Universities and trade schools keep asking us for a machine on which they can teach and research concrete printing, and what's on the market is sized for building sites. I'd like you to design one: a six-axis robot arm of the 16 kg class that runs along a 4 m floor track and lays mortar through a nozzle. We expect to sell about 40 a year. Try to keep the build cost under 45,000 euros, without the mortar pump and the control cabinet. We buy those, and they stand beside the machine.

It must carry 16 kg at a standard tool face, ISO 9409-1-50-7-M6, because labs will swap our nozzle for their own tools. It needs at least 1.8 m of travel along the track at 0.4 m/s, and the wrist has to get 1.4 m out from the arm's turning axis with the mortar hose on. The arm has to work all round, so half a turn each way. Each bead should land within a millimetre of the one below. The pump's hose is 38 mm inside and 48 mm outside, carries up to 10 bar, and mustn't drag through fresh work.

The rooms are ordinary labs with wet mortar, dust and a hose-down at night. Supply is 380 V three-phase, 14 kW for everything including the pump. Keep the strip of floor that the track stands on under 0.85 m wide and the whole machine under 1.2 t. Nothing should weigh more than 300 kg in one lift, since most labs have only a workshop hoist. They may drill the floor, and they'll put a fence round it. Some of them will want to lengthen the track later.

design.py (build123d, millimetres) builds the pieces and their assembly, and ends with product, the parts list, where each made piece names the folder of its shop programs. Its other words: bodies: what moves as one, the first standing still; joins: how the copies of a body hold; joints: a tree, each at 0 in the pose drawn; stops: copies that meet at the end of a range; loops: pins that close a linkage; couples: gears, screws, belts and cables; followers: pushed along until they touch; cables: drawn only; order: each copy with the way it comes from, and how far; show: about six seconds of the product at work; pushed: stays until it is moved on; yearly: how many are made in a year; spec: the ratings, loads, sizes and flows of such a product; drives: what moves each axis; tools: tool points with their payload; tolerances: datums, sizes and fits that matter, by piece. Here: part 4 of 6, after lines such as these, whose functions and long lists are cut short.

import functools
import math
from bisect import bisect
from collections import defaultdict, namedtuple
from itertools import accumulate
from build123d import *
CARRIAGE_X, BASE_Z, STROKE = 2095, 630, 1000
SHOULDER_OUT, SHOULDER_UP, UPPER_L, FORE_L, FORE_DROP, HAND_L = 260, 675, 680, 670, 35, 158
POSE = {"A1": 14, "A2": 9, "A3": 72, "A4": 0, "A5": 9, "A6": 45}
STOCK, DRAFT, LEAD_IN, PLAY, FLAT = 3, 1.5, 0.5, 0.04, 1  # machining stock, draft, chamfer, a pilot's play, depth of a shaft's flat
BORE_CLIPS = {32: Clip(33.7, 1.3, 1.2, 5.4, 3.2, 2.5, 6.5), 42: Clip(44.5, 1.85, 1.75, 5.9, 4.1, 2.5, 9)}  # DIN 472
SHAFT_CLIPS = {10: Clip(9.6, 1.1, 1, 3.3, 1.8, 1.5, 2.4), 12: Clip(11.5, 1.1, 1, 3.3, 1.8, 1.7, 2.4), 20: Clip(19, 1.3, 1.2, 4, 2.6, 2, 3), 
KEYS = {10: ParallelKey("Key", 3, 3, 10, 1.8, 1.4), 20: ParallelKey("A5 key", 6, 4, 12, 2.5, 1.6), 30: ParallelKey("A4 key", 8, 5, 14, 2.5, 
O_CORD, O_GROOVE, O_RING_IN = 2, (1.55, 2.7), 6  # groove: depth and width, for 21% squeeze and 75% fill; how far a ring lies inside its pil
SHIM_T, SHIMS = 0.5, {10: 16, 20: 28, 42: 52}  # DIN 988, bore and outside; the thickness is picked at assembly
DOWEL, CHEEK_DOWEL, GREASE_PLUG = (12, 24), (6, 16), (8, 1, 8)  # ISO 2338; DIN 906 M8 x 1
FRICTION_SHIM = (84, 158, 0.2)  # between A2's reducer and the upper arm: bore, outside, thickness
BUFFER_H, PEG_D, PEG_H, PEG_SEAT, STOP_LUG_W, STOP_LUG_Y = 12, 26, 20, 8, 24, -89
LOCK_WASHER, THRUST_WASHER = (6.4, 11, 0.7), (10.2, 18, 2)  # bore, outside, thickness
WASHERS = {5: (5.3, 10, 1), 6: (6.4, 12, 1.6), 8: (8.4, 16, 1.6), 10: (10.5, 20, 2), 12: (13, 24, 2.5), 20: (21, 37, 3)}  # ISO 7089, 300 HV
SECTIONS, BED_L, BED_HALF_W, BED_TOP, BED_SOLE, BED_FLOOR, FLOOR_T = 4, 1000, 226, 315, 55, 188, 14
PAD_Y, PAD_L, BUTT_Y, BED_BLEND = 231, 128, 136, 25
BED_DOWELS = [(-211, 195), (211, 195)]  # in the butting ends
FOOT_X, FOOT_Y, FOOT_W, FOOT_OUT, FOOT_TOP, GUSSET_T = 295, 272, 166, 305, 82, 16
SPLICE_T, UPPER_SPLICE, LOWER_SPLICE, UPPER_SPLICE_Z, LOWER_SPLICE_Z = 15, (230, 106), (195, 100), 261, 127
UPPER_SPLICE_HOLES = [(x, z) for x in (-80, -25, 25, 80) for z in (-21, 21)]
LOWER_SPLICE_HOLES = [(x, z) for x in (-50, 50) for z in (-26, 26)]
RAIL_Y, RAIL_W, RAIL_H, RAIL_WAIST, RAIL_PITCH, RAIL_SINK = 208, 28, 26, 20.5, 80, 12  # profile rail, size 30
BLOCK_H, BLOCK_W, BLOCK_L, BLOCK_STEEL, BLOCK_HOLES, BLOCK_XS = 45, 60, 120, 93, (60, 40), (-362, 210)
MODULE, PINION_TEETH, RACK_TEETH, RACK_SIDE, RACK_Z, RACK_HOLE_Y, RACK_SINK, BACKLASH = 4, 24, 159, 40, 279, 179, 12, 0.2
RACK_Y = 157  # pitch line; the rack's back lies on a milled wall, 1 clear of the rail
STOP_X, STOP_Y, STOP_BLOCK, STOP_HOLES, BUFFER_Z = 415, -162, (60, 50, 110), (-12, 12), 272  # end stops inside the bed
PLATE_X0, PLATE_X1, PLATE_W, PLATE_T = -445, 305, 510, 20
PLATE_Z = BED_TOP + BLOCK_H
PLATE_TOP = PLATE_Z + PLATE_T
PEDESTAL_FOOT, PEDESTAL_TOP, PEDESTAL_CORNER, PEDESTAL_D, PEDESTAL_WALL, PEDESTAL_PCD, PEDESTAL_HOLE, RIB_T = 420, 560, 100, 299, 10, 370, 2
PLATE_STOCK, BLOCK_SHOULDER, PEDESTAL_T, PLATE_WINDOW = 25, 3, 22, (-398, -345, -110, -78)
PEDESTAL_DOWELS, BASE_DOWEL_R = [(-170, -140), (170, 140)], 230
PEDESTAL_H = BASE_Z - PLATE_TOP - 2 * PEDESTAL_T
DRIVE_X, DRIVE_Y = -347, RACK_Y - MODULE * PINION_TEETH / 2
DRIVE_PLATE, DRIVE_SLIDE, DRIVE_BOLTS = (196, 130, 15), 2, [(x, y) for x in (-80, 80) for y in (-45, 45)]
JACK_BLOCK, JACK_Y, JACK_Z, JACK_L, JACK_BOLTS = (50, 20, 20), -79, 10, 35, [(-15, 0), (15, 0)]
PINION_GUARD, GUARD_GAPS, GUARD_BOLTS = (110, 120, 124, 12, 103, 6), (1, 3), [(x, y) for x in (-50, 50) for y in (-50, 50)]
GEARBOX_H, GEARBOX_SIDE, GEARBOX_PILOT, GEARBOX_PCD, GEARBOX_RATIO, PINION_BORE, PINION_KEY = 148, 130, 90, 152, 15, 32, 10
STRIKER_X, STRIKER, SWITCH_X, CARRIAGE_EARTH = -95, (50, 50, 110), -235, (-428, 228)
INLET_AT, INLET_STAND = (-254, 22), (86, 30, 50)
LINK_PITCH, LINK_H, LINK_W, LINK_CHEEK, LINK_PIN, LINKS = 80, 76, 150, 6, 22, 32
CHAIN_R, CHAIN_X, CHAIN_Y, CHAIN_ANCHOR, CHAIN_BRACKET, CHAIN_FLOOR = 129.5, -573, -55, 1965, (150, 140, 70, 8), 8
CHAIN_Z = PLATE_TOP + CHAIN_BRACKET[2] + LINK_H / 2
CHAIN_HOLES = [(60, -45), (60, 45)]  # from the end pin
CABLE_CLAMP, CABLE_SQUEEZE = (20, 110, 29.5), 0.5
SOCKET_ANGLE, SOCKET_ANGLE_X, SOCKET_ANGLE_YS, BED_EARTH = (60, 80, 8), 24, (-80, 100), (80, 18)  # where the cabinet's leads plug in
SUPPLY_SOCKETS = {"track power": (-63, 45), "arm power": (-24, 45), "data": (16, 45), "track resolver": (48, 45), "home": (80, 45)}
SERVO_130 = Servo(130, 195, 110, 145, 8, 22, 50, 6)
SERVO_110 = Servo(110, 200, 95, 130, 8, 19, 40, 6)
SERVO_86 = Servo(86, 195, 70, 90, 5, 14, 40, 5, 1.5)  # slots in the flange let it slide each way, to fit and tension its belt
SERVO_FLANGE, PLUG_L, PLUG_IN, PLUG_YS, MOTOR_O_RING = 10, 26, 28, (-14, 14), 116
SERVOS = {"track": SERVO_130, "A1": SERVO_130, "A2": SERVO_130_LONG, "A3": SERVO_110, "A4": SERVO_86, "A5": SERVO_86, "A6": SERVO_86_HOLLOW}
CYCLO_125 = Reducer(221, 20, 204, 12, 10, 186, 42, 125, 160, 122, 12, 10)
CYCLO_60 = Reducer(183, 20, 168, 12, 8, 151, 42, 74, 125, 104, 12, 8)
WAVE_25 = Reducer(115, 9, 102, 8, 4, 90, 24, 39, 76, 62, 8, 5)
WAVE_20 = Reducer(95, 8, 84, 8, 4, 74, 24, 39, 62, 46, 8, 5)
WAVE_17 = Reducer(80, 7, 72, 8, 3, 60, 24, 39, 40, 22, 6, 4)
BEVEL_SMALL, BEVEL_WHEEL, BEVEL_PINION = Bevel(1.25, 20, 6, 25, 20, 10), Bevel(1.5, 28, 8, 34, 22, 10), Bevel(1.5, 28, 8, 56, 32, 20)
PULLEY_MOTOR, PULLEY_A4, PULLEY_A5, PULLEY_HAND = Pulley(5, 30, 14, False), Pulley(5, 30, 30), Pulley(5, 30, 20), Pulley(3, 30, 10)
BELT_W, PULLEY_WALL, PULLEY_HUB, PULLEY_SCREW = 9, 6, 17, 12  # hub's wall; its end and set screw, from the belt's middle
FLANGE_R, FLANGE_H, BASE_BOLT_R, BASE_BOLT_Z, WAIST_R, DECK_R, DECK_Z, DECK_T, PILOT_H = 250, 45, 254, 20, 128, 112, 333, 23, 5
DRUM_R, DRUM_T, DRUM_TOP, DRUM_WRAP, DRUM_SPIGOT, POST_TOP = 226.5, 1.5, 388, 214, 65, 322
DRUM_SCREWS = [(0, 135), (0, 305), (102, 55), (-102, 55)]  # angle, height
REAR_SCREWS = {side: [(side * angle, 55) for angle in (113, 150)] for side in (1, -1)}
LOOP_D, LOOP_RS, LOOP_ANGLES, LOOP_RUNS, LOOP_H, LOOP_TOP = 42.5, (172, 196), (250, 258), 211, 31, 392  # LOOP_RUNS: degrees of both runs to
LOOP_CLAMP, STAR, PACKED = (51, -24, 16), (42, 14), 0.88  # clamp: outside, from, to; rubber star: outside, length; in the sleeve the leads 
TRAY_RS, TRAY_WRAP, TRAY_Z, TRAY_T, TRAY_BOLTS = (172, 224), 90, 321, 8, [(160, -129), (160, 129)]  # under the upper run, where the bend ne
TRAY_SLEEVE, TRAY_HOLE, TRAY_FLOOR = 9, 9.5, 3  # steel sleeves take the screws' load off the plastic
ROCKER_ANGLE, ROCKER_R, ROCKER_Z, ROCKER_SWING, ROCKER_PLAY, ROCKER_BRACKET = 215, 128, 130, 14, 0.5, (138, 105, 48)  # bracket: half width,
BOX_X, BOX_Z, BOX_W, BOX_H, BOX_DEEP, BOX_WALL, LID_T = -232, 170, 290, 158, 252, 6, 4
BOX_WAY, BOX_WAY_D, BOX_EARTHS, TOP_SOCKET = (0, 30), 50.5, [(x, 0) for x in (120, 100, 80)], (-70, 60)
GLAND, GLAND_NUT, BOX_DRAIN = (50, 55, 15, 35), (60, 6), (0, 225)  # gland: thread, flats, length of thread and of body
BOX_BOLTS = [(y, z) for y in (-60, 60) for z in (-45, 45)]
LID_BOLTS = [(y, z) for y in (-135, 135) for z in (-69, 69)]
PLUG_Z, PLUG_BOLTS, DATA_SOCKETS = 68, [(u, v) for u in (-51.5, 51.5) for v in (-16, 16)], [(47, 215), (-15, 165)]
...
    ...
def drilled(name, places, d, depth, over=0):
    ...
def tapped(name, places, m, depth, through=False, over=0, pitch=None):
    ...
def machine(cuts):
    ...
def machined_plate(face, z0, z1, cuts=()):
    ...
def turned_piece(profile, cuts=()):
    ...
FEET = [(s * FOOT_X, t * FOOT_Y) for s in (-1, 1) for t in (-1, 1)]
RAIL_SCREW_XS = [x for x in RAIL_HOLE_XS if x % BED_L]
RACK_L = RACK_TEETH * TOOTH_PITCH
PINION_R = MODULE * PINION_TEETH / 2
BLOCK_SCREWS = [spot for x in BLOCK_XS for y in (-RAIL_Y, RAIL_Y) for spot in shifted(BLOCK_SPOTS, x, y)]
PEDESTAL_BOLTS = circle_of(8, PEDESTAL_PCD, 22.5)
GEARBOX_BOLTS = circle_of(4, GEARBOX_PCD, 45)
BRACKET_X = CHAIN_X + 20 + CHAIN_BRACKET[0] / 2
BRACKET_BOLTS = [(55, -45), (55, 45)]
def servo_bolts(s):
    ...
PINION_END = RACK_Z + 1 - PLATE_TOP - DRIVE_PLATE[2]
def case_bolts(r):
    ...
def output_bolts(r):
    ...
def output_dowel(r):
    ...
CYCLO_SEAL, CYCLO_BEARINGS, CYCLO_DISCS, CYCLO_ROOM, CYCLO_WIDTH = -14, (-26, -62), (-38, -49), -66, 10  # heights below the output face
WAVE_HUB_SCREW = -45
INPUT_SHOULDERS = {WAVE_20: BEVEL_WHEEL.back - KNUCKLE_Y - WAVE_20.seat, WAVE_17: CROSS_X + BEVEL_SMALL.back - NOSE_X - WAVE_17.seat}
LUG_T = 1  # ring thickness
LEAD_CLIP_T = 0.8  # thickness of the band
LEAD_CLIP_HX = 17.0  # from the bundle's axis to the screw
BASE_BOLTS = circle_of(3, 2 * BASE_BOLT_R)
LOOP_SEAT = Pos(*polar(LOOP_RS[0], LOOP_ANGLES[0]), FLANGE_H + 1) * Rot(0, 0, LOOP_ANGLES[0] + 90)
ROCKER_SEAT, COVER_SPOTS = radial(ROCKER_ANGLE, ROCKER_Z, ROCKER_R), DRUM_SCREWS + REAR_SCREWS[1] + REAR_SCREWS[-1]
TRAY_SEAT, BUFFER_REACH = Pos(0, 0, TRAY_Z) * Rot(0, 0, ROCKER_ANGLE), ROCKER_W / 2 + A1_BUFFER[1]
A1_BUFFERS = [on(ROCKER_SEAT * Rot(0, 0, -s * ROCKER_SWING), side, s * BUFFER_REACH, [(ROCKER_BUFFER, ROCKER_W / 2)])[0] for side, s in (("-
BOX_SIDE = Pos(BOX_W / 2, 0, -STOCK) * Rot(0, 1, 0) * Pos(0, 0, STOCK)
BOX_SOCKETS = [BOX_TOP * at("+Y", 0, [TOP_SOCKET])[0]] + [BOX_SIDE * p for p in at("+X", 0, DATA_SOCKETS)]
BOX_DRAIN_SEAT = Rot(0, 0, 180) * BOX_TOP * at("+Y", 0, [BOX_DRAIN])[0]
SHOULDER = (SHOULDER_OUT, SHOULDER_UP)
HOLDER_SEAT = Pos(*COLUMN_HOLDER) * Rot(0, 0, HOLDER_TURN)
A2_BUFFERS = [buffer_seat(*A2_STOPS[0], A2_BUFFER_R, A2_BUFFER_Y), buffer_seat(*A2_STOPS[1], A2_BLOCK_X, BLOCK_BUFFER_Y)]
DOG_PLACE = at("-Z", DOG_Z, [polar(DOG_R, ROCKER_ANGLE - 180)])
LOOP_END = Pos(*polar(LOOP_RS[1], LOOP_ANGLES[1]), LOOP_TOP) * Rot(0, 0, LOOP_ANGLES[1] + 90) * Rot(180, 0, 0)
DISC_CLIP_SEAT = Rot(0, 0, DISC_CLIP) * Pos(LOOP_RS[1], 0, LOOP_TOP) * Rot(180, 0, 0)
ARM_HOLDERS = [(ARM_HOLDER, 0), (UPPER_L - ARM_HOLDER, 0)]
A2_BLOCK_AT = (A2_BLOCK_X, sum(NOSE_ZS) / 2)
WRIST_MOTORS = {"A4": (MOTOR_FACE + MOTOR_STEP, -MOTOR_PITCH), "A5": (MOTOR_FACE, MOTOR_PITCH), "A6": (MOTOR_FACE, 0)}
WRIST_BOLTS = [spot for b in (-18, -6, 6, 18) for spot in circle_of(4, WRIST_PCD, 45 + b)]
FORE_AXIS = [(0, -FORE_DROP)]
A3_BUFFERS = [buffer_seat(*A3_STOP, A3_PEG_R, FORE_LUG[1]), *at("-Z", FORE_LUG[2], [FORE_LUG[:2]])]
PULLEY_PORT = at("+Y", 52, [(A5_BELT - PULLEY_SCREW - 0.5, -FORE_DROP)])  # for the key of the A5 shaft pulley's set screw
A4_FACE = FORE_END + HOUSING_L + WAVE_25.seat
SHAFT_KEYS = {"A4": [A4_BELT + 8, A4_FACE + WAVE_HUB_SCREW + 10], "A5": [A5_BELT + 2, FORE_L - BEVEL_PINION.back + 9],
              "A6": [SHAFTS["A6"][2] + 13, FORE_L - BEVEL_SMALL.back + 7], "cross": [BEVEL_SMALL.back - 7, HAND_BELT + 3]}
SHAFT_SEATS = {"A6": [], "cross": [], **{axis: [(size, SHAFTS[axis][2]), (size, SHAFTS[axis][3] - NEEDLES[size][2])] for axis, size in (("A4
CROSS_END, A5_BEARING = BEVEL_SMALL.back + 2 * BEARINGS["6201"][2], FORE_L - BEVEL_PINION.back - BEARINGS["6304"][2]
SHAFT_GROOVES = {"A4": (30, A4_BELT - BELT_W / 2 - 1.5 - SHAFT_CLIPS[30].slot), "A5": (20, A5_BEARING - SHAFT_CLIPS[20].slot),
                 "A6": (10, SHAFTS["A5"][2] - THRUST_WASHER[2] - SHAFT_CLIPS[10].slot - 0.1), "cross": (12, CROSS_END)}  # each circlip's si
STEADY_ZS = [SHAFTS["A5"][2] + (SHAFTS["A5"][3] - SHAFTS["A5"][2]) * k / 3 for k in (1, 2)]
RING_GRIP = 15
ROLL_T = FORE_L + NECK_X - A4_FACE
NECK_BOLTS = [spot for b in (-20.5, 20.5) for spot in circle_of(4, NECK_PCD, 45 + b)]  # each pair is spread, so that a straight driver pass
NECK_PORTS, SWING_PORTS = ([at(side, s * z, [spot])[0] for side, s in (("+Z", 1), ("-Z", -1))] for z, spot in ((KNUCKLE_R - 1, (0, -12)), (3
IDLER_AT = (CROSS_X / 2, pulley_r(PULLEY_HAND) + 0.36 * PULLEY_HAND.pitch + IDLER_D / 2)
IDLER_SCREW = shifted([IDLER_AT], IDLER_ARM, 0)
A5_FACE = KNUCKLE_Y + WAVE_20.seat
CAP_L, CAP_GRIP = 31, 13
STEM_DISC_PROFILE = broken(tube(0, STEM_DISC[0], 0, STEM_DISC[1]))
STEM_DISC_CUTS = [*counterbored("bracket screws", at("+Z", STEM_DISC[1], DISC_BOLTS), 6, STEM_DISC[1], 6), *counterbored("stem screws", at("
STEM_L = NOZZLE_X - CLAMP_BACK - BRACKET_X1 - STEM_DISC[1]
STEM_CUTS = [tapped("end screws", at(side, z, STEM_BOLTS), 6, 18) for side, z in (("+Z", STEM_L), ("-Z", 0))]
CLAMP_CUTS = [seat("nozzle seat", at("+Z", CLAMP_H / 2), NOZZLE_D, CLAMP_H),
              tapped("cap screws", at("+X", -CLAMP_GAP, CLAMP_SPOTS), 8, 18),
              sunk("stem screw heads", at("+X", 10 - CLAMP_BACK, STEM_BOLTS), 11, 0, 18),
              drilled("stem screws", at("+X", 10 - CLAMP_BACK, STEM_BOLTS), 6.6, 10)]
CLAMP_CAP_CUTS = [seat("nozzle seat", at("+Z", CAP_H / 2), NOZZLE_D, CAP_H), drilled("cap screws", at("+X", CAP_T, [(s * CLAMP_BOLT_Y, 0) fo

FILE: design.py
def make_stem_disc():
    return turned_piece(STEM_DISC_PROFILE, STEM_DISC_CUTS)


def make_stem():
    return machined_plate(panel(STEM_SIDE, STEM_SIDE), 0, STEM_L, STEM_CUTS)


def make_nozzle_clamp():
    return machined_plate(span(-CLAMP_BACK, -CLAMP_GAP, -CLAMP_W / 2, CLAMP_W / 2), -CLAMP_H / 2, CLAMP_H / 2, CLAMP_CUTS)


def make_clamp_cap():
    return machined_plate(span(CLAMP_GAP, CAP_T, -CLAMP_W / 2, CLAMP_W / 2), -CAP_H / 2, CAP_H / 2, CLAMP_CAP_CUTS)


NOZZLE_PROFILE = broken(tube(NOZZLE_BORE, NOZZLE_D, 0, NOZZLE_L), 1)  # M48 x 1.5 at both ends
TIP_PROFILE = broken([(TIP_BORE / 2, 0), (18, 0), (23, TIP_L - 24), (28, TIP_L - 18), (28, TIP_L), (NOZZLE_D / 2, TIP_L), (NOZZLE_D / 2, TIP_L - NOZZLE_THREAD),
                      (NOZZLE_BORE / 2, TIP_L - NOZZLE_THREAD), (TIP_BORE / 2, 8)])


def make_nozzle_tube():
    return turned_piece(NOZZLE_PROFILE)


def make_nozzle_tip():
    return turned_piece(TIP_PROFILE)


def make_hose_coupling():
    """Threaded socket, union nut and crimped sleeve."""
    with BuildPart() as coupling:
        turn([(0, 0), (28, 0), (28, 58), (31, 60), (31, 72), (25, 76), (25, 88), (27, 90), (27, 104), (0, 104)])
        prism(outline(circle_of(8, 57)), 104, COUPLING_L)  # flats of the crimp
        prism(hexagon(62), 8, 28)
        prism(hexagon(66), 34, 56)
        turn([(0, 0), (NOZZLE_D / 2, 0), (NOZZLE_D / 2, NOZZLE_THREAD), (NOZZLE_BORE / 2, NOZZLE_THREAD), (NOZZLE_BORE / 2, 100), (HOSE_D / 2, 100), (HOSE_D / 2, COUPLING_L), (0, COUPLING_L)], mode=Mode.SUBTRACT)
    return coupling.part


INLET_BEND, INLET_TURN = 50, 38


def make_inlet_coupling():
    """The hose's crimped sleeve along +y, a neck for the clamp, a bend, and the collar that takes the pump's hose."""
    mouth = Pos(-INLET_BEND, -20) * Rot(0, 0, -INLET_TURN) * Pos(INLET_BEND, 0) * Rot(90, 0, 0)
    with BuildPart() as inlet:
        turn(tube(NOZZLE_BORE, HOSE_D, -20, 40), across())
        turn([(22, 30), (27, 30), (27, 100), (HOSE_D / 2, 100), (HOSE_D / 2, 40), (22, 40)], across())
        revolve(Plane.XZ.offset(20) * (disc(HOSE_D) - disc(NOZZLE_BORE)), Axis((-INLET_BEND, -20, 0), (0, 0, -1)), INLET_TURN)
        turn([(NOZZLE_BORE / 2, 0), (26, 0), (26, 14), (29, 16), (29, 32), (26, 35), (NOZZLE_BORE / 2, 35)], mouth)
    return inlet.part


# ================================================================ hose masts
def mast_section():
    """Corners of a 45 x 45 hollow profile with a groove down each side, and of its void."""
    h, corners = MAST_SIDE / 2, []
    for k in range(4):
        corners += [tuple(Vector(x, y).rotate(Axis.Z, 90 * k))[:2] for x, y in ((h, 2 - h), (h, -6), (h - 0.8, -2), (h - 0.8, 2), (h, 6), (h, h - 2))]
    return corners, [(s * MAST_VOID / 2, t * MAST_VOID / 2) for s, t in ((1, 1), (-1, 1), (-1, -1), (1, -1))]


HANGER_PLUG, HANGER_BOLT, HANGER_SLOPE, HANGER_KNEE = 40, 22, 20, 19


def mast_cuts(length, bolts):
    return [drilled("foot screws", at("+X", MAST_SIDE / 2, [(0, MAST_FOOT), (0, MAST_FOOT + bolts)]), 11, MAST_SIDE),
            drilled("hanger screw", at("-Y", -MAST_SIDE / 2, [(0, length - HANGER_BOLT)]), 9, 5)]


COLUMN_MAST_CUTS, FOREARM_MAST_CUTS = mast_cuts(MAST_1_L, MAST_1_BOLTS), mast_cuts(MAST_2_L, MAST_2_XS[1] - MAST_2_XS[0])


def make_column_mast():
    skin, void = mast_section()
    return machined_plate(outline(skin) - outline(void), 0, MAST_1_L, COLUMN_MAST_CUTS)


def make_forearm_mast():
    skin, void = mast_section()
    return machined_plate(outline(skin) - outline(void), 0, MAST_2_L, FOREARM_MAST_CUTS)


INSERT_CUTS = [drilled("foot screws of either mast", at("+X", PLUG_SIDE / 2, [(0, MAST_FOOT + z) for z in (0, MAST_1_BOLTS, MAST_2_XS[1] - MAST_2_XS[0])]), 11, PLUG_SIDE)]


def make_mast_insert():
    # Lets the foot screws clamp through solid metal
    return machined_plate(panel(PLUG_SIDE, PLUG_SIDE), 0, INSERT_L, INSERT_CUTS)


def hanger_cuts(width, depth, screw):
    slope = Pos(0, depth / 2, HANGER_KNEE) * Rot(HANGER_SLOPE, 0, 0)
    return [faced("over the tongue", at("+Z", HANGER_T, [(0, depth / 2 + 55)]), (width + 22, 110), HANGER_H - HANGER_T),
            faced("under the tongue", at("-Z", 0, [(0, PLUG_SIDE / 2 + 58)]), (width + 22, 116), HANGER_PLUG),
            faced("behind the plug", at("-Z", 0, [(0, -PLUG_SIDE / 2 - 11)]), (width + 22, 22), HANGER_PLUG),
            faced("beside the plug", at("-Z", 0, [(s * (PLUG_SIDE / 2 + 11), 0) for s in (-1, 1)]), (22, 60), HANGER_PLUG),
            tapped("hose clamp", at("-Z", 0, [(y, HANGER_OUT + x) for x, y in HOSE_BOLTS]), 6, HANGER_T, through=True),
            *[Cut("sloped side", "keyseat", on(slope, side, s * width / 2, [(10, 14)]), (20, 50), width / 2 + 0.5, 0) for side, s in (("+X", 1), ("-X", -1))],
            tapped("mast screw", screw, 8, 14)]


COLUMN_HANGER_CUTS = hanger_cuts(*COLUMN_CAP, at("+X", PLUG_SIDE / 2, [(0, -HANGER_BOLT)]))
FOREARM_HANGER_CUTS = hanger_cuts(*FOREARM_CAP, at("-Y", -PLUG_SIDE / 2, [(0, -HANGER_BOLT)]))


def hose_hanger(width, depth, cuts):
    """A cap plugged into the mast, with a tongue toward +y."""
    return machined_plate(span(-width / 2, width / 2, -depth / 2, HANGER_OUT + HOSE_CLAMP[0] / 2), -HANGER_PLUG, HANGER_H, cuts)


def make_column_hanger():
    return hose_hanger(*COLUMN_CAP, COLUMN_HANGER_CUTS)


def make_forearm_hanger():
    return hose_hanger(*FOREARM_CAP, FOREARM_HANGER_CUTS)


def make_hose_clamp_half():
    """Half of a DIN 3015 clamp: its back on z = 0, the hose along y."""
    length, width, height = HOSE_CLAMP
    with BuildPart() as half:
        prism(panel(length, width, 6), 0, (height - HOSE_CLAMP_GAP) / 2)
        prism(disc(HOSE_D, 0, height / 2), -width, width, Plane.XZ, Mode.SUBTRACT)
        machine([drilled("screws", at("-Z", 0, HOSE_BOLTS), 6.6, height)])
    return half.part


def make_hose_guide_half():
    """Half of a clamp for the hose, flared on a radius of 160: its back on z = 0, the hose along y."""
    (length, _, height), y, mouth = HOSE_CLAMP, GUIDE_W / 2, GUIDE_MOUTH / 2
    with BuildPart() as half:
        prism(panel(length, GUIDE_W, 6), 0, height / 2)
        with BuildSketch(Plane.XY.offset(height / 2)):
            with BuildLine():
                ThreePointArc((mouth, -y), (GUIDE_THROAT / 2, 0), (mouth, y))
                Polyline((mouth, y), (0, y), (0, -y), (mouth, -y))
            make_face()
        revolve(axis=Axis((0, 0, height / 2), (0, 1, 0)), mode=Mode.SUBTRACT)
        fillet(half.edges().filter_by(GeomType.CIRCLE).filter_by(Plane.XZ), GUIDE_LIP)
        machine([drilled("screws", at("-Z", 0, HOSE_BOLTS), 6.6, height)])
    return half.part


STAND_CUTS = [drilled("clamp screws", at("+Z", INLET_STAND[2], HOSE_BOLTS), 6.6, INLET_STAND[2])]


def make_inlet_stand():
    return machined_plate(panel(*INLET_STAND[:2]), 0, INLET_STAND[2], STAND_CUTS)


# ================================================================ frames of the links
CARRIAGE = Pos(CARRIAGE_X, 0, 0)
BASE = CARRIAGE * Pos(0, 0, BASE_Z) * Rot(0, 0, -90)
COLUMN = BASE * Rot(0, 0, POSE["A1"])
UPPER = COLUMN * Pos(SHOULDER_OUT, 0, SHOULDER_UP) * Rot(0, POSE["A2"], 0)
FOREARM = UPPER * Pos(UPPER_L, 0, 0) * Rot(0, POSE["A3"], 0)
WRIST = FOREARM * Pos(FORE_L, 0, -FORE_DROP) * Rot(POSE["A4"], 0, 0)
HAND = WRIST * Rot(0, POSE["A5"], 0)
TOOL = HAND * Pos(HAND_L, 0, 0) * Rot(POSE["A6"], 0, 0) * Rot(0, -90, 0)
SHAFT_LINE = FOREARM * at("+X", 0, FORE_AXIS)[0]
BOX = BASE * Plane((BOX_X, 0, BOX_Z), x_dir=(0, -1, 0), z_dir=(-1, 0, 0)).location
OVER = Rot(180, 0, 0)


def point(frame, *xyz):
    return list((frame * Pos(*xyz or (0, 0, 0))).position)


def way(frame, *xyz):
    return list(((frame * Pos(*xyz or (0, 0, 1))).position - frame.position).normalized())


def up(z):
    return Pos(0, 0, z)


def chain_pins(travel):
    """Where the drag chain's pins lie, from the carriage round the bend to the anchor."""
    def lay(bend_x):
        def along(s):
            a = min(max(s / CHAIN_R, 0), math.pi)
            return Vector(bend_x - CHAIN_R * math.sin(a) + abs(s - a * CHAIN_R), CHAIN_Y, CHAIN_Z - CHAIN_R * (1 - math.cos(a)))
        s = bend_x - (CARRIAGE_X + CHAIN_X + travel)
        pins = [along(s)]
        for _ in range(LINKS):
            for _ in range(6):
                s += LINK_PITCH - (along(s) - pins[-1]).length
            pins.append(along(s))
        return pins
    bend_x = CHAIN_ANCHOR / 3 + travel / 2
    for _ in range(6):
        bend_x += (CHAIN_ANCHOR - lay(bend_x)[-1].X) / 2
    return lay(bend_x)


@functools.cache
def chain_headings(travel):
    pins = chain_pins(travel)
    return [180] + [math.degrees(math.atan2(abs(b.Z - a.Z), b.X - a.X)) for a, b in zip(pins, pins[1:])]


def chain_bends(travel):
    return [a - b for a, b in zip(chain_headings(travel), chain_headings(travel)[1:])]


# ================================================================ the assembly, step by step; each step records its copies' places and bodies
# Screws and set screws in metal go in with thread locker; box lid, window cover, belt cover and the A1 reducer's flange are bedded on liquid sealant; paint is masked under the earth lugs.
PLACES, BODIES, JOINS, STATORS = defaultdict(list), defaultdict(list, bed=[]), [], {}


def put(piece, body, places, travel=80, come=None, join=None):
    """One step. The copies come down their own z unless come says otherwise; join: (copy, how)."""
    places = places if isinstance(places, list) else [places]
    names = [f"{piece}-{len(PLACES[piece]) + k + 1}" for k in range(len(places))]
    PLACES[piece] += places
    BODIES[body] += names
    JOINS.extend([name, *join] for name in names if join)
    return {"put": names, "from": come or way(places[0]), "travel": travel}


def last(piece):
    return f"{piece}-{len(PLACES[piece])}"


def together(*steps):
    return {**steps[0], "put": [name for step in steps for name in step["put"]]}


def group(name, steps, come, travel):
    return [{"group": name, "steps": steps}, {"put": ["@" + name], "from": come, "travel": travel}]


def screws(m, length, body, places, kind="Screw"):
    return put(f"{kind} M{m}x{length}", body, places, length + 3)


def washered(m, length, body, places, kind="Screw"):
    """Screws on hardened washers."""
    return [put(f"Washer M{m}", body, places, length), screws(m, length, body, [place * up(WASHERS[m][2]) for place in places], kind)]


def dowels(body, places, piece):
    # Dowels are m6 in H7, tapped in and drawn at their nominal size
    return put("Dowel", body, [place * up(-DOWEL[1] / 2) for place in places], DOWEL[1], join=(last(piece), "press"))


def hub_dowel(r, body, output, casting):
    """Pressed into the bare casting, on an anvil; the reducer's carrier slides over it later."""
    return put("Hub dowel", body, on(output, "-Z", 0, output_dowel(r)), 20, join=(casting, "press"))


def key(body, place, d, z):
    return put(KEYS[d].name, body, on(place, "-X", -d / 2, [(0, z)]), 6)


def o_ring(bore, body, place, come, holder):
    """Rolled into its groove."""
    return put(f"O-ring {bore}", body, place, 40, come, (last(holder), "snap"))


def grease_plugs(body, frame, ports):
    return [put("Screw plug", body, frame * port, 12) for port in ports]


def set_screw(body, place, bore, z):
    return put("Set screw", body, on(place, "+X", bore / 2 - FLAT + 5, [(0, z)]), 8)


def servo(kind, axis, body, place, clock=0):
    STATORS[axis] = body, place * Rot(0, 0, clock), SERVOS[axis]
    return together(put(f"{kind} stator", body, place * Rot(0, 0, clock), 120, way(place * OVER)), put(f"{kind} rotor", f"{axis} rotor", place),
                    put(f"{kind} brake", body, place), put(f"{kind} resolver", body, place))


def servo_screws(s, body, place):
    size = s.screw, 25 if s.screw == 8 else 20, body, on(place, "-Z", -SERVO_FLANGE, servo_bolts(s))
    return washered(*size) if s.slide else [screws(*size)]


def cycloidal(kind, axis, case, carrier):
    """case, carrier: (body, place)."""
    (held, place), (turned, output) = case, carrier
    return together(put(f"{kind} case", held, place, 170), put(f"{kind} carrier", turned, output), put(f"{kind} input gear", f"{axis} rotor", MOTORS[axis]),
                    put(f"{kind} disc", turned, [output * up(z) * Rot(0, 0, 180 * k) for k, z in enumerate(CYCLO_DISCS)]),
                    put(f"{kind} main bearing", held, [place * up(z) for z in CYCLO_BEARINGS]), put(f"{kind} lip seal", held, place * up(CYCLO_SEAL)))


def strain_wave(axis, case, output, wave, place, output_place=None):
    return together(put(f"{axis} circular spline", case, place), put(f"{axis} flexspline", output, output_place or place), put(f"{axis} wave generator", wave, place))


def bearing(size, place, housing, shaft, travel=60, come=None):
    """housing, shaft: each ring's body, and the copy that it is pressed on (None for a sliding fit)."""
    return together(*(put(f"Bearing {size} {ring} ring", body, place, travel, come, copy and (copy, "press")) for ring, (body, copy) in (("outer", housing), ("inner", shaft))))


def shim(bore, body, place, travel, come):
    return put(f"Shim {bore}", body, place, travel, come)


def bevel(piece, b, body, place):
    return [put(piece, body, place, 60, way(place * OVER)), set_screw(body, place, b.bore, b.back - 5)]


def input_bevel(piece, b, r, body, reducer, place):
    """Keyed on a reducer's input, and shimmed from its shoulder."""
    return [shim(b.bore, body, place * up(b.back - SHIM_T), 30, way(place * OVER)), key(body, reducer, b.bore, INPUT_SHOULDERS[r] - INPUT_KEY), *bevel(piece, b, body, place)]


def shaft_clip(axis, body, place, shaft, travel, come):
    d, z = SHAFT_GROOVES[axis]
    return put(f"Shaft circlip {d}", body, place * up(z + (SHAFT_CLIPS[d].slot - SHAFT_CLIPS[d].thick) * (axis != "cross")), travel, come, (shaft, "snap"))


def pulley(piece, p, body, place, come, travel=60):
    return [put(piece, body, place, travel, come), set_screw(body, place, p.bore, PULLEY_SCREW)]


def holder(body, place):
    return [put("Conduit holder", body, place), put("Holder screw", body, on(place, "+Z", HOLDER_FLOOR, HOLDER_BOLTS))]


def harness_clamp(body, place):
    return [put("Harness clamp", body, place), put("Holder screw", body, on(place, "+Z", HOLDER_FLOOR, HOLDER_BOLTS)),
            put("Cable star", body, on(place, "+X", LOOP_CLAMP[1], [(0, LOOP_H)]), 16, way(place, -1, 0, 0), (last("Harness clamp"), "clamp"))]


def lead_clip(body, place):
    return [together(put("Lead clip band", body, place), put("Lead clip liner", body, place)), screws(5, 10, body, place * Pos(LEAD_CLIP_HX, 0, 2 * LEAD_CLIP_T + 0.2))]


def motor_o_ring(axis):
    return put(f"O-ring {MOTOR_O_RING}", "column", MOTORS[axis] * up(O_GROOVE[0] - O_CORD / 2) * OVER, 300)


def earth(body, place):
    lug = place * up(LOCK_WASHER[2])
    return [put("Lock washer", body, place), together(put("Earth lug", body, lug), put("Earth lug sleeve", body, lug)), screws(6, 10, body, lug * up(LUG_T))]


def belt(piece, body, place):
    return put(piece, body, place) | {"in_place": "threaded"}  # an endless belt, laid on slack


def cable_clamp(body, place, length):
    """Its two screws also hold the chain's end down."""
    top = place * up(2 * CABLE_CLAMP[2])
    return [put("Cable clamp half", body, place), put("Cable clamp half", body, top * Rot(0, 180, 0), come=way(place)), screws(8, length, body, on(top, "+Z", 0, [(0, y) for _, y in CHAIN_HOLES]))]


def hose_ring(half, body, place, length):
    top = place * up(HOSE_CLAMP[2])
    return [put(half, body, place, 50), put(half, body, top * OVER, 50, way(place)), *washered(6, length, body, on(top, "+Z", 0, HOSE_BOLTS))]


def bed_steps():
    sections = [Pos(BED_L * (k + 0.5), 0, 0) for k in range(SECTIONS)]
    feet = [s * Pos(x, y) * Rot(0, 0, math.copysign(90, y)) for s in sections for x, y in FEET]
    steps = [put("Bed section", "bed", sections[0], 400)]
    for before, s in zip(sections, sections[1:]):
        steps += [dowels("bed", on(before, "+X", BED_L / 2, BED_DOWELS), "Bed section"), put("Bed section", "bed", s, 100, [1, 0, 0])]
    for k, foot in enumerate(feet):
        steps += group(f"foot {k + 1}", [put("Levelling foot", "bed", foot), put("Foot nut", "bed", foot * up(BED_SOLE) * OVER, 100, [0, 0, 1])], [0, 0, -1], 130)
    steps += [put("Foot nut", "bed", [foot * up(FOOT_TOP) for foot in feet])]
    for side, y in (("-Y", -PAD_Y), ("+Y", PAD_Y)):
        for piece, z, holes in (("Upper splice plate", UPPER_SPLICE_Z, UPPER_SPLICE_HOLES), ("Lower splice plate", LOWER_SPLICE_Z, LOWER_SPLICE_HOLES)):
            plates = at(side, y, [(BED_L * k, z) for k in range(1, SECTIONS)])
            steps += [put(piece, "bed", plates, 120), screws(10, 20, "bed", [p for plate in plates for p in on(plate, "+Z", SPLICE_T - 10, holes)])]
    stops = [sections[0] * Pos(STOP_X, STOP_Y, BED_FLOOR), sections[-1] * Pos(-STOP_X, STOP_Y, BED_FLOOR) * Rot(0, 0, 180)]
    return steps + [
        put("Rail", "bed", [Pos(0, y, BED_TOP) for y in (-RAIL_Y, RAIL_Y)]),
        screws(8, 30, "bed", at("+Z", BED_TOP + RAIL_H - RAIL_SINK, [(x, y) for x in RAIL_SCREW_XS for y in (-RAIL_Y, RAIL_Y)])),
        *[put("Rack", "bed", Pos(SECTIONS * BED_L / 2, RACK_Y, RACK_Z + RACK_SIDE / 2) * Rot(0, turned, 0) * Pos(-RACK_L / 2, 0, -RACK_SIDE / 2), come=[0, 0, 1]) for turned in (0, 180)],
        screws(8, 40, "bed", at("+Z", RACK_Z + RACK_SIDE - RACK_SINK, [(x, RACK_HOLE_Y) for x in RAIL_SCREW_XS])),
        put("End stop", "bed", stops, 200),
        screws(10, 80, "bed", [p for stop in stops for p in on(stop, "+Z", STOP_BLOCK[2] - 50, [(0, y) for y in STOP_HOLES])]),
        *[put("Track buffer", "bed", on(stop, "+X", STOP_BLOCK[0] / 2, [(0, BUFFER_Z - BED_FLOOR)]), 20) for stop in stops]]


DECK = CARRIAGE * up(PLATE_TOP)
DRIVE = DECK * Pos(DRIVE_X, DRIVE_Y)
GEARBOX, JACK = DRIVE * up(DRIVE_PLATE[2]), DRIVE * Pos(0, JACK_Y)
GUARD = DRIVE * up(-PLATE_T - BLOCK_SHOULDER)
PINION = GEARBOX * Rot(0, 0, math.degrees((CARRIAGE_X + DRIVE_X - SECTIONS * BED_L / 2) / PINION_R))
TRACK_MOTOR = GEARBOX * up(GEARBOX_H) * OVER
INLET = DECK * Pos(*INLET_AT, INLET_STAND[2] + HOSE_CLAMP[2] / 2)
CARRIAGE_LUG = DECK * Pos(*CARRIAGE_EARTH) * Rot(0, 0, -90)


def carriage_steps():
    down, ribs = [0, 0, -1], [DECK * Rot(0, 0, 90 * k) * Pos(PEDESTAL_D / 2, RIB_T / 2, PEDESTAL_T) * Rot(90, 0, 0) for k in range(4)]
    lower, upper, *clamp_screws = hose_ring("Hose clamp half", "carriage", DECK * Pos(*INLET_AT, INLET_STAND[2]), 130)
    JOINS.extend([f"Pedestal rib-{k + 1}", plate, "weld"] for k in range(4) for plate in ("Pedestal foot-1", "Pedestal top-1"))  # MIG fillet welds
    return [
        *[put("Guide block", "carriage", [CARRIAGE * Pos(x, y, BED_TOP) for y in (-RAIL_Y, RAIL_Y)], 1850, [math.copysign(1, x), 0, 0]) for x in BLOCK_XS],
        *group("carriage plate", [
            put("Carriage plate", "carriage", CARRIAGE * up(PLATE_Z)),
            put("Striker", "carriage", CARRIAGE * Pos(STRIKER_X, STOP_Y, PLATE_Z - STRIKER[2]), come=down),
            screws(10, 30, "carriage", on(DECK, "+Z", -11, [(STRIKER_X, STOP_Y + y) for y in STOP_HOLES])),
            put("Home switch", "carriage", DECK * Pos(SWITCH_X, STOP_Y), 100),
            *group("track gearbox", [
                put("Drive plate", "carriage", DRIVE),
                together(put("Track gearbox case", "carriage", GEARBOX, 130), put("Track gearbox output", "pinion", PINION), put("Track gearbox sun", "track rotor", TRACK_MOTOR)),
                screws(8, 20, "carriage", on(DRIVE, "-Z", 9, GEARBOX_BOLTS))], [0, 0, 1], 120),
            *washered(12, 40, "carriage", on(GEARBOX, "+Z", 0, DRIVE_BOLTS)),
            put("Jack block", "carriage", JACK), screws(8, 35, "carriage", on(JACK, "+Z", JACK_BLOCK[2], JACK_BOLTS)),
            *group("jack screw", [screws(8, JACK_L, "carriage", on(DRIVE, "-Y", -DRIVE_PLATE[1] / 2 - JACK_L, [(0, JACK_Z)])),
                                  put("Jack nut", "carriage", on(JACK, "-Y", -JACK_BLOCK[1] / 2, [(0, JACK_Z)]), 45, [0, 1, 0])], [0, -1, 0], 35),
            put("Pinion", "pinion", PINION * up(PINION_END), 50, down),
            put("Pinion washer", "pinion", PINION * up(PINION_END) * OVER, 20),
            screws(10, 25, "pinion", PINION * up(PINION_END - 6) * OVER),
            put("Pinion guard", "carriage", GUARD, 120, down),
            *washered(6, 25, "carriage", on(GUARD, "-Z", -PINION_GUARD[3], GUARD_BOLTS))], [0, 0, 1], 200),
        screws(8, 20, "carriage", on(DECK, "+Z", -9, BLOCK_SCREWS)), *earth("carriage", CARRIAGE_LUG),
        servo("Track motor", "track", "carriage", TRACK_MOTOR, -90), *servo_screws(SERVO_130, "carriage", TRACK_MOTOR),
        put("Inlet stand", "carriage", DECK * Pos(*INLET_AT)), lower, put("Inlet coupling", "carriage", INLET, join=(upper["put"][0], "clamp")), upper, *clamp_screws,
        dowels("carriage", on(DECK, "+Z", 0, PEDESTAL_DOWELS), "Carriage plate"),
        {"group": "pedestal", "steps": [
            put("Pedestal foot", "carriage", DECK),
            put("Pedestal tube", "carriage", DECK * up(PEDESTAL_T), join=("Pedestal foot-1", "weld")),
            put("Pedestal rib", "carriage", ribs, 220, [0, 0, 1], ("Pedestal tube-1", "weld")),
            put("Pedestal top", "carriage", DECK * up(PEDESTAL_T + PEDESTAL_H), join=("Pedestal tube-1", "weld"))]},
        {"put": ["@pedestal"], "path": [[0, 0, DOWEL[1]], [500, 0, 0]]},
        *[step | {"travel": 290} for step in washered(12, 40, "carriage", on(DECK, "+Z", PEDESTAL_T, PEDESTAL_BOLTS))],
        dowels("carriage", on(CARRIAGE, "+Z", BASE_Z, circle_of(2, 2 * BASE_DOWEL_R)), "Pedestal top")]


CHAIN = [Pos(pin) * Rot(0, heading, 0) for pin, heading in zip(chain_pins(0), chain_headings(0)[1:])]
ANCHOR, SUPPLY = Pos(chain_pins(0)[-1]), Pos(CHAIN_ANCHOR + BED_L + SOCKET_ANGLE_X, CHAIN_Y, BED_FLOOR)
SOCKETS, BED_LUG = {name: on(SUPPLY, "-X", 0, [spot])[0] for name, spot in SUPPLY_SOCKETS.items()}, on(SUPPLY, "-X", 0, [BED_EARTH])[0] * Rot(0, 0, 180)


def chain_steps():
    def pins(body, place, link):  # the pins click into the cheeks on moulded beads
        return [put("Chain pin", body, on(place, side, s * LINK_W / 2, [(LINK_PITCH, 0)]), 15, join=(link, "press")) for side, s in (("-Y", -1), ("+Y", 1))]
    bracket, moving = DECK * Pos(BRACKET_X, CHAIN_Y), CARRIAGE * Pos(CHAIN_X + LINK_PITCH, CHAIN_Y, CHAIN_Z) * Rot(0, 0, 180)
    steps, before = [put("Chain moving end", "carriage", moving)], ("carriage", moving, "Chain moving end-1")
    for k, place in enumerate(CHAIN):
        steps += [put("Chain link", f"chain link {k + 1}", place, 80, way(place, 1, 0, 0)), *pins(*before)]
        before = (f"chain link {k + 1}", place, last("Chain link"))
    return [
        put("Chain bracket", "carriage", bracket, 120), screws(8, 20, "carriage", on(bracket, "+Z", CHAIN_BRACKET[3], BRACKET_BOLTS)),
        *group("drag chain", [*steps, put("Chain fixed end", "bed", ANCHOR, 80, [1, 0, 0]), *pins(*before)], [-1, 0, 0], 2200),
        *cable_clamp("carriage", DECK * Pos(CHAIN_X + CHAIN_HOLES[0][0], CHAIN_Y, CHAIN_BRACKET[2] + CHAIN_FLOOR), 75),
        *cable_clamp("bed", Pos(CHAIN_ANCHOR + CHAIN_HOLES[0][0], CHAIN_Y, BED_FLOOR + CHAIN_FLOOR), 80),
        put("Socket angle", "bed", SUPPLY), screws(8, 20, "bed", on(SUPPLY, "+Z", SOCKET_ANGLE[2], shifted(CHAIN_HOLES, -SOCKET_ANGLE_X, 0))),
        put("Track power socket", "bed", SOCKETS["track power"]), put("Arm power socket", "bed", SOCKETS["arm power"]),
        put("Data socket", "bed", [SOCKETS[name] for name in ("data", "track resolver", "home")]), *earth("bed", BED_LUG),
        *[put("Backshell M32" if name == "arm power" else "Backshell M20", "bed", place * up(-SOCKET_ANGLE[2]) * OVER, 30) for name, place in SOCKETS.items()]]

A1_REDUCER, A2_REDUCER, A3_REDUCER = COLUMN * up(DECK_Z) * OVER, on(COLUMN, "-Y", JOINT_Y, [SHOULDER])[0], on(FOREARM, "-Y", JOINT_Y)[0]
ELBOW_HUB = on(UPPER, "-Y", JOINT_Y, [(UPPER_L, 0)])[0]
MOTORS = {"track": TRACK_MOTOR, "A1": A1_REDUCER * up(-CYCLO_125.length), "A2": A2_REDUCER * up(-CYCLO_125.length), "A3": on(FOREARM, "-Y", ELBOW_MOTOR_Y)[0],
          **{axis: SHAFT_LINE * Pos(0, z, x) for axis, (x, z) in WRIST_MOTORS.items()}}
PLUG, LID = on(BOX * BOX_SIDE, "+X", 0, [(0, PLUG_Z)])[0], BOX * up(BOX_DEEP + LID_T) * OVER
BOX_LUGS, ROCKER = [BOX * Pos(*spot, 8) * Rot(0, 0, 90) for spot in BOX_EARTHS], BASE * ROCKER_SEAT * Rot(0, 0, -ROCKER_SWING)
LEAD_CLIP = on(FOREARM, "+Y", WINDOW_Y + 2, shifted(WINDOW_BOLTS[:1], *WINDOW_AT))[0] * Rot(0, 0, 90) * Pos(-LEAD_CLIP_HX, 0)
COLUMN_LUG = on(COLUMN, "-Z", COLUMN_EARTH[2], [COLUMN_EARTH[:2]])[0] * Rot(0, 0, 90)
FORE_EARTH_LUG = on(FOREARM, "+Y", FORE_EARTH[1], [FORE_EARTH[::2]])[0] * Rot(0, 0, 180)
HOLDERS = [("column", COLUMN * HOLDER_SEAT), ("upper arm", on(UPPER, "-Y", POCKET_Y, ARM_HOLDERS)[0]),
           ("upper arm", on(UPPER, "-Y", POCKET_Y, ARM_HOLDERS)[1] * Rot(0, 0, 180)), ("forearm", FOREARM * Pos(*FORE_HOLDER) * Rot(0, 0, 180))]
LOOP_CLAMPS, BOX_GLAND = [("carriage", BASE * LOOP_SEAT), ("column", COLUMN * LOOP_END)], BOX * Pos(*BOX_WAY) * OVER
BOX_STAR = BOX * Pos(*BOX_WAY, -GLAND[3]) * Rot(0, 0, -90)


def base_steps():
    r, deck, hub = CYCLO_125, BASE * up(DECK_Z) * OVER, on(UPPER, "-Y", JOINT_Y)[0]
    rocker, (elbow_holder, elbow_screws) = ROCKER * up(ROCKER_PLAY / 2), holder(*HOLDERS[0])

    def cover(piece, spots, come):
        return [put(piece, "carriage", BASE, 400, come), *[put("Cover screw", "carriage", BASE * radial(a, z, DRUM_R + DRUM_T), 20) for a, z in spots]]
    return group("arm base", [
        put("Column", "column", COLUMN), put("Column grommet", "column", COLUMN * Pos(*LEAD_HOLE, LEAD_HOLE_Z), 15, join=("Column-1", "snap")), *earth("column", COLUMN_LUG),
        put("Stop dog", "column", COLUMN * DOG_PLACE[0], join=("Column-1", "press")), *harness_clamp(*LOOP_CLAMPS[1]), *lead_clip("column", COLUMN * DISC_CLIP_SEAT),
        put("Small buffer", "column", COLUMN * A2_BUFFERS[0], 14), put("Block buffer", "column", COLUMN * A2_BUFFERS[1], 14),
        screws(6, 16, "column", on(COLUMN * A2_BUFFERS[1], "+Z", HOLDER_FLOOR, [BLOCK_BUFFER_SCREW])) | {"travel": 45},
        cycloidal("Main reducer", "A1", ("column", A1_REDUCER), ("carriage", deck)),
        screws(10, 40, "column", on(A1_REDUCER, "+Z", r.flange_t - r.seat, case_bolts(r))),
        *group("base", [
            put("Base", "carriage", BASE), hub_dowel(r, "carriage", deck, "Base-1"),
            *harness_clamp(*LOOP_CLAMPS[0]), *[put("A1 buffer", "carriage", BASE * place, 24) for place in A1_BUFFERS],
            put("Stop rocker", "stop rocker", rocker, 60), put("Rocker pin", "carriage", ROCKER * OVER, 100, way(ROCKER), ("Base-1", "press")),
            put("Harness tray", "carriage", BASE * TRAY_SEAT), put("Tray sleeve", "carriage", on(BASE * TRAY_SEAT, "+Z", 0, TRAY_BOLTS), 20),
            put("Washer M6", "carriage", on(BASE * TRAY_SEAT, "+Z", TRAY_FLOOR, TRAY_BOLTS), 20),
            put("Holder screw", "carriage", on(BASE * TRAY_SEAT, "+Z", TRAY_FLOOR + WASHERS[6][2], TRAY_BOLTS)), *cover("Drum cover", DRUM_SCREWS, [0, 0, 1]),
            *cover("Rear cover left", REAR_SCREWS[1], way(BASE, 0, 1, 0)), *cover("Rear cover right", REAR_SCREWS[-1], way(BASE, 0, -1, 0))], [0, 0, -1], 150),
        *washered(10, 40, "carriage", on(BASE, "-Z", DECK_Z - DECK_T, output_bolts(r)))], [0, 0, 1], 200) + [
        *[{"put": step["put"], "path": [[0, 0, 70], [0, math.copysign(200, -x), 0]]} for x, y in BASE_BOLTS for step in washered(20, 45, "carriage", [BASE * Pos(x, y, BASE_BOLT_Z)])],
        *group("connector box", [
            put("Connector box", "carriage", BOX), put("Box gland", "carriage", BOX_GLAND, 20), put("Gland nut", "carriage", BOX * Pos(*BOX_WAY, 8), 20),
            put("Cable star", "carriage", BOX_STAR, 20, way(BOX_GLAND), ("Box gland-1", "press")), put("Box drain", "carriage", BOX * BOX_DRAIN_SEAT, 12),
            *[step for lug in BOX_LUGS for step in earth("carriage", lug)],
            put("Motor plug", "carriage", PLUG), screws(4, 12, "carriage", on(PLUG, "+Z", 5, PLUG_BOLTS)),
            put("Data socket", "carriage", [BOX * place for place in BOX_SOCKETS[1:]]), put("Data socket", "carriage", BOX * BOX_SOCKETS[0])], way(BOX), 200),
        screws(8, 20, "carriage", on(BOX, "+Z", 8, BOX_BOLTS)),
        *group("lid", [
            put("Box lid", "carriage", LID), put("Board post", "carriage", on(LID, "+Z", LID_T, BOARD_BOLTS)), put("Resolver board", "carriage", LID * up(LID_T + BOARD_POST)),
            screws(3, 6, "carriage", on(LID, "+Z", LID_T + BOARD_POST + BOARD[2], BOARD_BOLTS))], way(BOX), 80),
        screws(6, 16, "carriage", on(BOX, "+Z", BOX_DEEP + LID_T, LID_BOLTS)),
        motor_o_ring("A1"), servo("A1 motor", "A1", "column", MOTORS["A1"], 180) | {"travel": 450}, *servo_screws(SERVO_130, "column", MOTORS["A1"]),
        *group("conduit elbow", [elbow_holder, put("Conduit elbow", *HOLDERS[0], 40, way(HOLDERS[0][1], -1, 0, 0))], [0, 0, 1], 80), elbow_screws,
        cycloidal("Main reducer", "A2", ("column", A2_REDUCER), ("upper arm", hub)),
        screws(10, 40, "column", on(A2_REDUCER, "+Z", r.flange_t - r.seat, case_bolts(r))),
        motor_o_ring("A2"), servo("A2 motor", "A2", "column", MOTORS["A2"], 180), *servo_screws(SERVO_130, "column", MOTORS["A2"]),
        *group("upper arm", [put("Upper arm", "upper arm", UPPER), hub_dowel(r, "upper arm", hub * up(FRICTION_SHIM[2]), "Upper arm-1"), put("Friction shim", "upper arm", on(hub, "-Z", FRICTION_SHIM[2])[0], 20), hub_dowel(CYCLO_60, "upper arm", ELBOW_HUB, "Upper arm-1"),
                             put("Stop peg", "upper arm", on(UPPER, "+Y", HUB_Y, [A3_PEG])),
                             screws(10, 35, "upper arm", on(UPPER, "+Y", HUB_Y + PEG_H - 10, [A3_PEG])), put("Stop block", "upper arm", on(UPPER, "+Y", A2_BLOCK_Y - A2_BLOCK_FOOT, [A2_BLOCK_AT])),
                             screws(8, 20, "upper arm", on(UPPER, "+Y", A2_BLOCK_Y - 9, shifted(A2_BLOCK_BOLTS, *A2_BLOCK_AT)))], way(A2_REDUCER), 120),
        *washered(10, 30, "upper arm", on(UPPER, "-Y", JOINT_Y - 13, output_bolts(r)), "Hub screw"), put("Cover screw", "upper arm", on(UPPER, "-Y", POCKET_Y, [(0, A2_ZERO_R)]), 20),
        *holder(*HOLDERS[1])]


def cross_shaft(name, place, housing):
    """A shaft with its bevel, shim and two bearings, pushed in as one; a circlip takes the bevel's thrust, and a lip seal shuts the bore."""
    d, inward = SHAFTS["cross"][0], way(place * OVER)
    steps = [put("Cross shaft", name, place), shaft_clip("cross", name, place, last("Cross shaft"), 40, way(place))]
    steps += [bearing("6201", place * up(BEVEL_SMALL.back + BEARINGS["6201"][2] * k), (housing[0], None), (name, last("Cross shaft")), come=inward) for k in (1, 0)]
    steps += [shim(d, name, place * up(BEVEL_SMALL.back - SHIM_T), 30, inward), key(name, place, d, SHAFT_KEYS["cross"][0]), *bevel("Small bevel", BEVEL_SMALL, name, place)]
    return [*group(name, steps, way(place), 60), put("Bore circlip 32", housing[0], place * up(CROSS_END), 40, join=(housing[1], "snap")),
            put("Cross shaft seal", housing[0], place * up(JOURNAL - CROSS_SEAL[2] - 1), 40, join=(housing[1], "press")), key(name, place, d, SHAFT_KEYS["cross"][1])]


APEX = SHAFT_LINE * up(FORE_L) * OVER
IDLER = on(HAND, "-Y", -CHEEK_Y - CHEEK_T, [IDLER_AT])[0]
CROSS = [on(WRIST, "-Y", 0)[0], on(HAND, "-Y", 0, [(CROSS_X, 0)])[0]]


def shaft_key(axis, body, end):
    return key(body, SHAFT_LINE, SHAFTS[axis][0], SHAFT_KEYS[axis][end])


def hand_steps():
    reducer, cap, flange, cheek = on(HAND, "+X", NOSE_X + WAVE_17.seat)[0], on(HAND, "+X", NOSE_X)[0], TOOL * OVER * up(-TOOL_T), on(HAND, "-Y", -CHEEK_Y)[0]
    wheels = [(body, place * up(HAND_BELT)) for body, place in zip(("neck cross shaft", "hand cross shaft"), CROSS)]

    def cheek_dowels(side, s, spots):
        return put("Cheek dowel", "hand", on(HAND, side, s * (CHEEK_Y - CHEEK_DOWEL[1] / 2), spots), CHEEK_DOWEL[1], join=("Swing housing-1", "press"))
    return group("hand", [
        put("Swing housing", "hand", HAND), *grease_plugs("hand", HAND, SWING_PORTS),
        *group("A6 reducer", [strain_wave("A6", "hand", "flange", "A6 input", reducer, flange), o_ring(56, "hand", cap * up(-O_RING_IN), way(cap * OVER), "A6 circular spline"),
                              *input_bevel("Small bevel", BEVEL_SMALL, WAVE_17, "A6 input", reducer, on(HAND, "+X", CROSS_X)[0])], way(cap), 60),
        put("Nose cap", "hand", cap), screws(3, 20, "hand", on(cap, "+Z", CAP_GRIP, case_bolts(WAVE_17))),
        put("Tool flange", "flange", flange), screws(4, 12, "flange", on(flange, "+Z", 6, output_bolts(WAVE_17))),
        *cross_shaft("hand cross shaft", CROSS[1], ("hand", "Swing housing-1")), cheek_dowels("-Y", -1, BELT_CHEEK_DOWELS),
        *group("belt cheek", [put("Belt cheek", "hand", cheek), bearing("61808", cheek, ("hand", "Belt cheek-1"), ("wrist", None), 20, way(cheek * OVER))], way(cheek), 50),
        screws(6, 16, "hand", on(cheek, "+Z", CHEEK_T - 6, CHEEK_BOLTS))], way(cheek), 120) + [
        *group("hand belt and pulleys", [*[put("Hand pulley", *wheel) for wheel in wheels], belt("Hand belt", "hand", on(HAND, "-Y", -HAND_BELT)[0] * Rot(0, 0, -90))], way(cheek), 60),
        *[set_screw(*wheel, PULLEY_HAND.bore, PULLEY_SCREW) for wheel in wheels],
        together(put("Tensioner arm", "hand", IDLER, 30), put("Tensioner roller", "tensioner roller", IDLER)), screws(5, 12, "hand", on(cheek, "+Z", CHEEK_T + 4, IDLER_SCREW)),
        put("Belt cover", "hand", cheek * up(CHEEK_T)), put("Cover tapping screw", "hand", on(cheek, "-Z", 0, COVER_SCREWS), 22),
        cheek_dowels("+Y", 1, DRIVE_CHEEK_DOWELS), put("Drive cheek", "hand", HAND, 60, way(HAND, 0, 1, 0)),
        screws(5, 16, "hand", on(HAND, "+Y", A5_FACE + 8, output_bolts(WAVE_20))), screws(6, 20, "hand", on(HAND, "+Y", CHEEK_Y + 8, CHEEK_BOLTS))]


def wrist_steps():
    front, back, sleeve = way(SHAFT_LINE), way(APEX), APEX * up(BEVEL_PINION.back + BEARINGS["6304"][2] + SHIM_T)
    housing, ring, a4, a5 = SHAFT_LINE * up(FORE_END), SHAFT_LINE * up(FORE_END + HOUSING_L), SHAFT_LINE * up(A4_FACE), on(WRIST, "+Y", A5_FACE)[0]

    def needles(axis, end, travel=20, come=back):
        size, z = SHAFT_SEATS[axis][end]
        return put(f"Needle bearing {size}", f"{axis} shaft", SHAFT_LINE * up(z), travel, come, (f"{axis} shaft-1", "press"))
    # The A6 shaft takes its front needle bearing before its guide rings, and presses it home with the thrust washer.
    return group("wrist", [
        put("Wrist neck", "wrist", WRIST), *grease_plugs("wrist", WRIST, NECK_PORTS),
        *group("inner shafts", [
            put("A5 shaft", "A5 shaft", SHAFT_LINE), needles("A5", 0), shaft_clip("A5", "A5 shaft", SHAFT_LINE, "A5 shaft-1", 60, front),
            bearing("6304", APEX * up(BEVEL_PINION.back), ("wrist", None), ("A5 shaft", "A5 shaft-1"), come=front),
            shim(BEVEL_PINION.bore, "A5 shaft", APEX * up(BEVEL_PINION.back - SHIM_T), 40, front), shaft_key("A5", "A5 shaft", 1), *bevel("A5 bevel pinion", BEVEL_PINION, "A5 shaft", APEX),
            *group("A6 shaft", [put("A6 shaft", "A6 rotor", SHAFT_LINE), shaft_key("A6", "A6 rotor", 1), *bevel("Small bevel", BEVEL_SMALL, "A6 rotor", APEX),
                                shim(BEVEL_SMALL.bore, "A6 rotor", APEX * up(BEVEL_SMALL.back - SHIM_T), 830, back), put("Thrust washer", "A6 rotor", APEX * up(BEVEL_SMALL.back), 830),
                                needles("A5", 1, 830), put("Steady bush", "A6 rotor", [SHAFT_LINE * up(z) for z in STEADY_ZS], 15, way(SHAFT_LINE, -1, 0, 0), ("A6 shaft-1", "snap"))], front, 860),
            put("Thrust washer", "A6 rotor", SHAFT_LINE * up(SHAFTS["A5"][2]) * OVER, 40), shaft_clip("A6", "A6 rotor", SHAFT_LINE, "A6 shaft-1", 40, back)], back, 200),
        shim(42, "wrist", sleeve * up(-SHIM_T), 800, back),
        *group("bearing sleeve", [put("Bearing sleeve", "wrist", sleeve), put("A5 shaft seal", "wrist", sleeve * up(SLEEVE_SEAT - A5_SEAL[2]), 20, front, ("Bearing sleeve-1", "press")),
                                  o_ring(48, "wrist", sleeve * up(SLEEVE_RING), front, "Bearing sleeve")], back, 800),
        *cross_shaft("neck cross shaft", CROSS[0], ("wrist", "Wrist neck-1")),
        *group("A4 gear", [
            strain_wave("A4", "forearm", "wrist", "A4 shaft", a4),
            *group("A4 shaft", [put("A4 shaft", "A4 shaft", SHAFT_LINE), needles("A4", 0), needles("A4", 1, come=front), shaft_key("A4", "A4 shaft", 1)], back, 60), set_screw("A4 shaft", a4, SHAFTS["A4"][0], WAVE_HUB_SCREW),
            put("Wrist housing", "forearm", housing, 600, back), screws(4, 20, "forearm", on(ring, "+Z", WAVE_25.flange_t, case_bolts(WAVE_25))),
            put("Seal ring", "forearm", ring), put("A4 shaft seal", "forearm", ring * up(RING_L - SEAL[2] - 1), join=("Seal ring-1", "press")),
            put("Roll flange", "wrist", a4), screws(5, 20, "wrist", on(a4, "+Z", ROLL_T - 3, output_bolts(WAVE_25)))], back, 700),
        screws(5, 70, "wrist", on(WRIST, "+X", NECK_SCREW_X, NECK_BOLTS))], front, 600) + [
        screws(5, 80, "forearm", on(ring, "+Z", RING_GRIP, WRIST_BOLTS)) | {"travel": 340},
        *group("A5 reducer", [strain_wave("A5", "wrist", "hand", "A5 input", a5, on(HAND, "+Y", A5_FACE)[0]), o_ring(70, "wrist", a5 * up(-WAVE_20.seat - O_RING_IN), way(a5 * OVER), "A5 circular spline"),
                             *input_bevel("A5 bevel wheel", BEVEL_WHEEL, WAVE_20, "A5 input", a5, on(WRIST, "+Y", 0)[0])], way(a5), 60),
        screws(4, 20, "wrist", on(a5, "+Z", WAVE_20.flange_t - WAVE_20.seat, case_bolts(WAVE_20))),
        *hand_steps()]


def forearm_steps():
    back, window = way(APEX), on(FOREARM, "+Y", WINDOW_Y, [WINDOW_AT])[0]
    # The 61806 holds the A4 shaft both ways: its outer ring lies between shoulder and circlip, its inner one between the shaft's shoulder and spacer, pulley and circlip.
    steps = [put("Forearm", "forearm", FOREARM), *wrist_steps(), bearing("61806", SHAFT_LINE * up(A4_BEARING), ("forearm", "Forearm-1"), ("A4 shaft", None), 110, back),
             put("Bore circlip 42", "forearm", SHAFT_LINE * up(A4_BEARING - BORE_CLIPS[42].thick), 110, back, ("Forearm-1", "snap")),
             put("Pulley spacer", "A4 shaft", SHAFT_LINE * up(A4_BELT + PULLEY_HUB), 110, back),
             shaft_key("A4", "A4 shaft", 0), *pulley("A4 shaft pulley", PULLEY_A4, "A4 shaft", SHAFT_LINE * up(A4_BELT), back, 90), shaft_clip("A4", "A4 shaft", SHAFT_LINE, "A4 shaft-1", 80, back),
             shaft_key("A5", "A5 shaft", 0), *pulley("A5 shaft pulley", PULLEY_A5, "A5 shaft", SHAFT_LINE * up(A5_BELT) * OVER, back), *grease_plugs("forearm", FOREARM, PULLEY_PORT),
             shaft_key("A6", "A6 rotor", 0)]
    for axis, x in (("A4", A4_BELT), ("A5", A5_BELT)):  # the motor's plain pulley slips into the slack belt; the motor is then drawn outward in its slots
        z = WRIST_MOTORS[axis][1]
        steps += [belt("Wrist belt", "forearm", SHAFT_LINE * Pos(0, min(z, 0), x)),
                  *group(f"{axis} motor", [servo("Wrist motor", axis, "forearm", MOTORS[axis]), *pulley("Motor pulley", PULLEY_MOTOR, f"{axis} rotor", SHAFT_LINE * Pos(0, z, x) * OVER, way(SHAFT_LINE))], back, 80),
                  *servo_screws(SERVO_86, "forearm", MOTORS[axis])]
    steps += [servo("A6 motor", "A6", "forearm", MOTORS["A6"]) | {"travel": 240}, *servo_screws(SERVO_86, "forearm", MOTORS["A6"]),
              put("Window cover", "forearm", window * up(2) * OVER, come=way(window)), screws(5, 10, "forearm", on(FOREARM, "+Y", WINDOW_Y + 2, shifted(WINDOW_BOLTS[1:], *WINDOW_AT))),
              *lead_clip("forearm", LEAD_CLIP),
              cycloidal("Elbow reducer", "A3", ("forearm", A3_REDUCER), ("upper arm", ELBOW_HUB)),
              screws(8, 35, "forearm", on(A3_REDUCER, "+Z", CYCLO_60.flange_t - CYCLO_60.seat, case_bolts(CYCLO_60))),
              servo("A3 motor", "A3", "forearm", MOTORS["A3"], 90) | {"travel": 140}, *servo_screws(SERVO_110, "forearm", MOTORS["A3"]),
              *earth("forearm", FORE_EARTH_LUG), *[put("Axis buffer", "forearm", FOREARM * place, 14) for place in A3_BUFFERS]]
    return group("forearm", steps, way(A3_REDUCER * OVER), 120) + [
        *washered(8, 25, "upper arm", on(UPPER, "-Y", JOINT_Y - 13, shifted(output_bolts(CYCLO_60), UPPER_L, 0)), "Hub screw"), *holder(*HOLDERS[2]), *holder(*HOLDERS[3])]


MAST_1 = COLUMN * Pos(MAST_1_AT[0], MAST_1_Y + MAST_SIDE / 2, MAST_1_AT[1]) * Rot(0, -MAST_1_LEAN, 0) * Rot(0, 0, 90) * up(-MAST_FOOT)
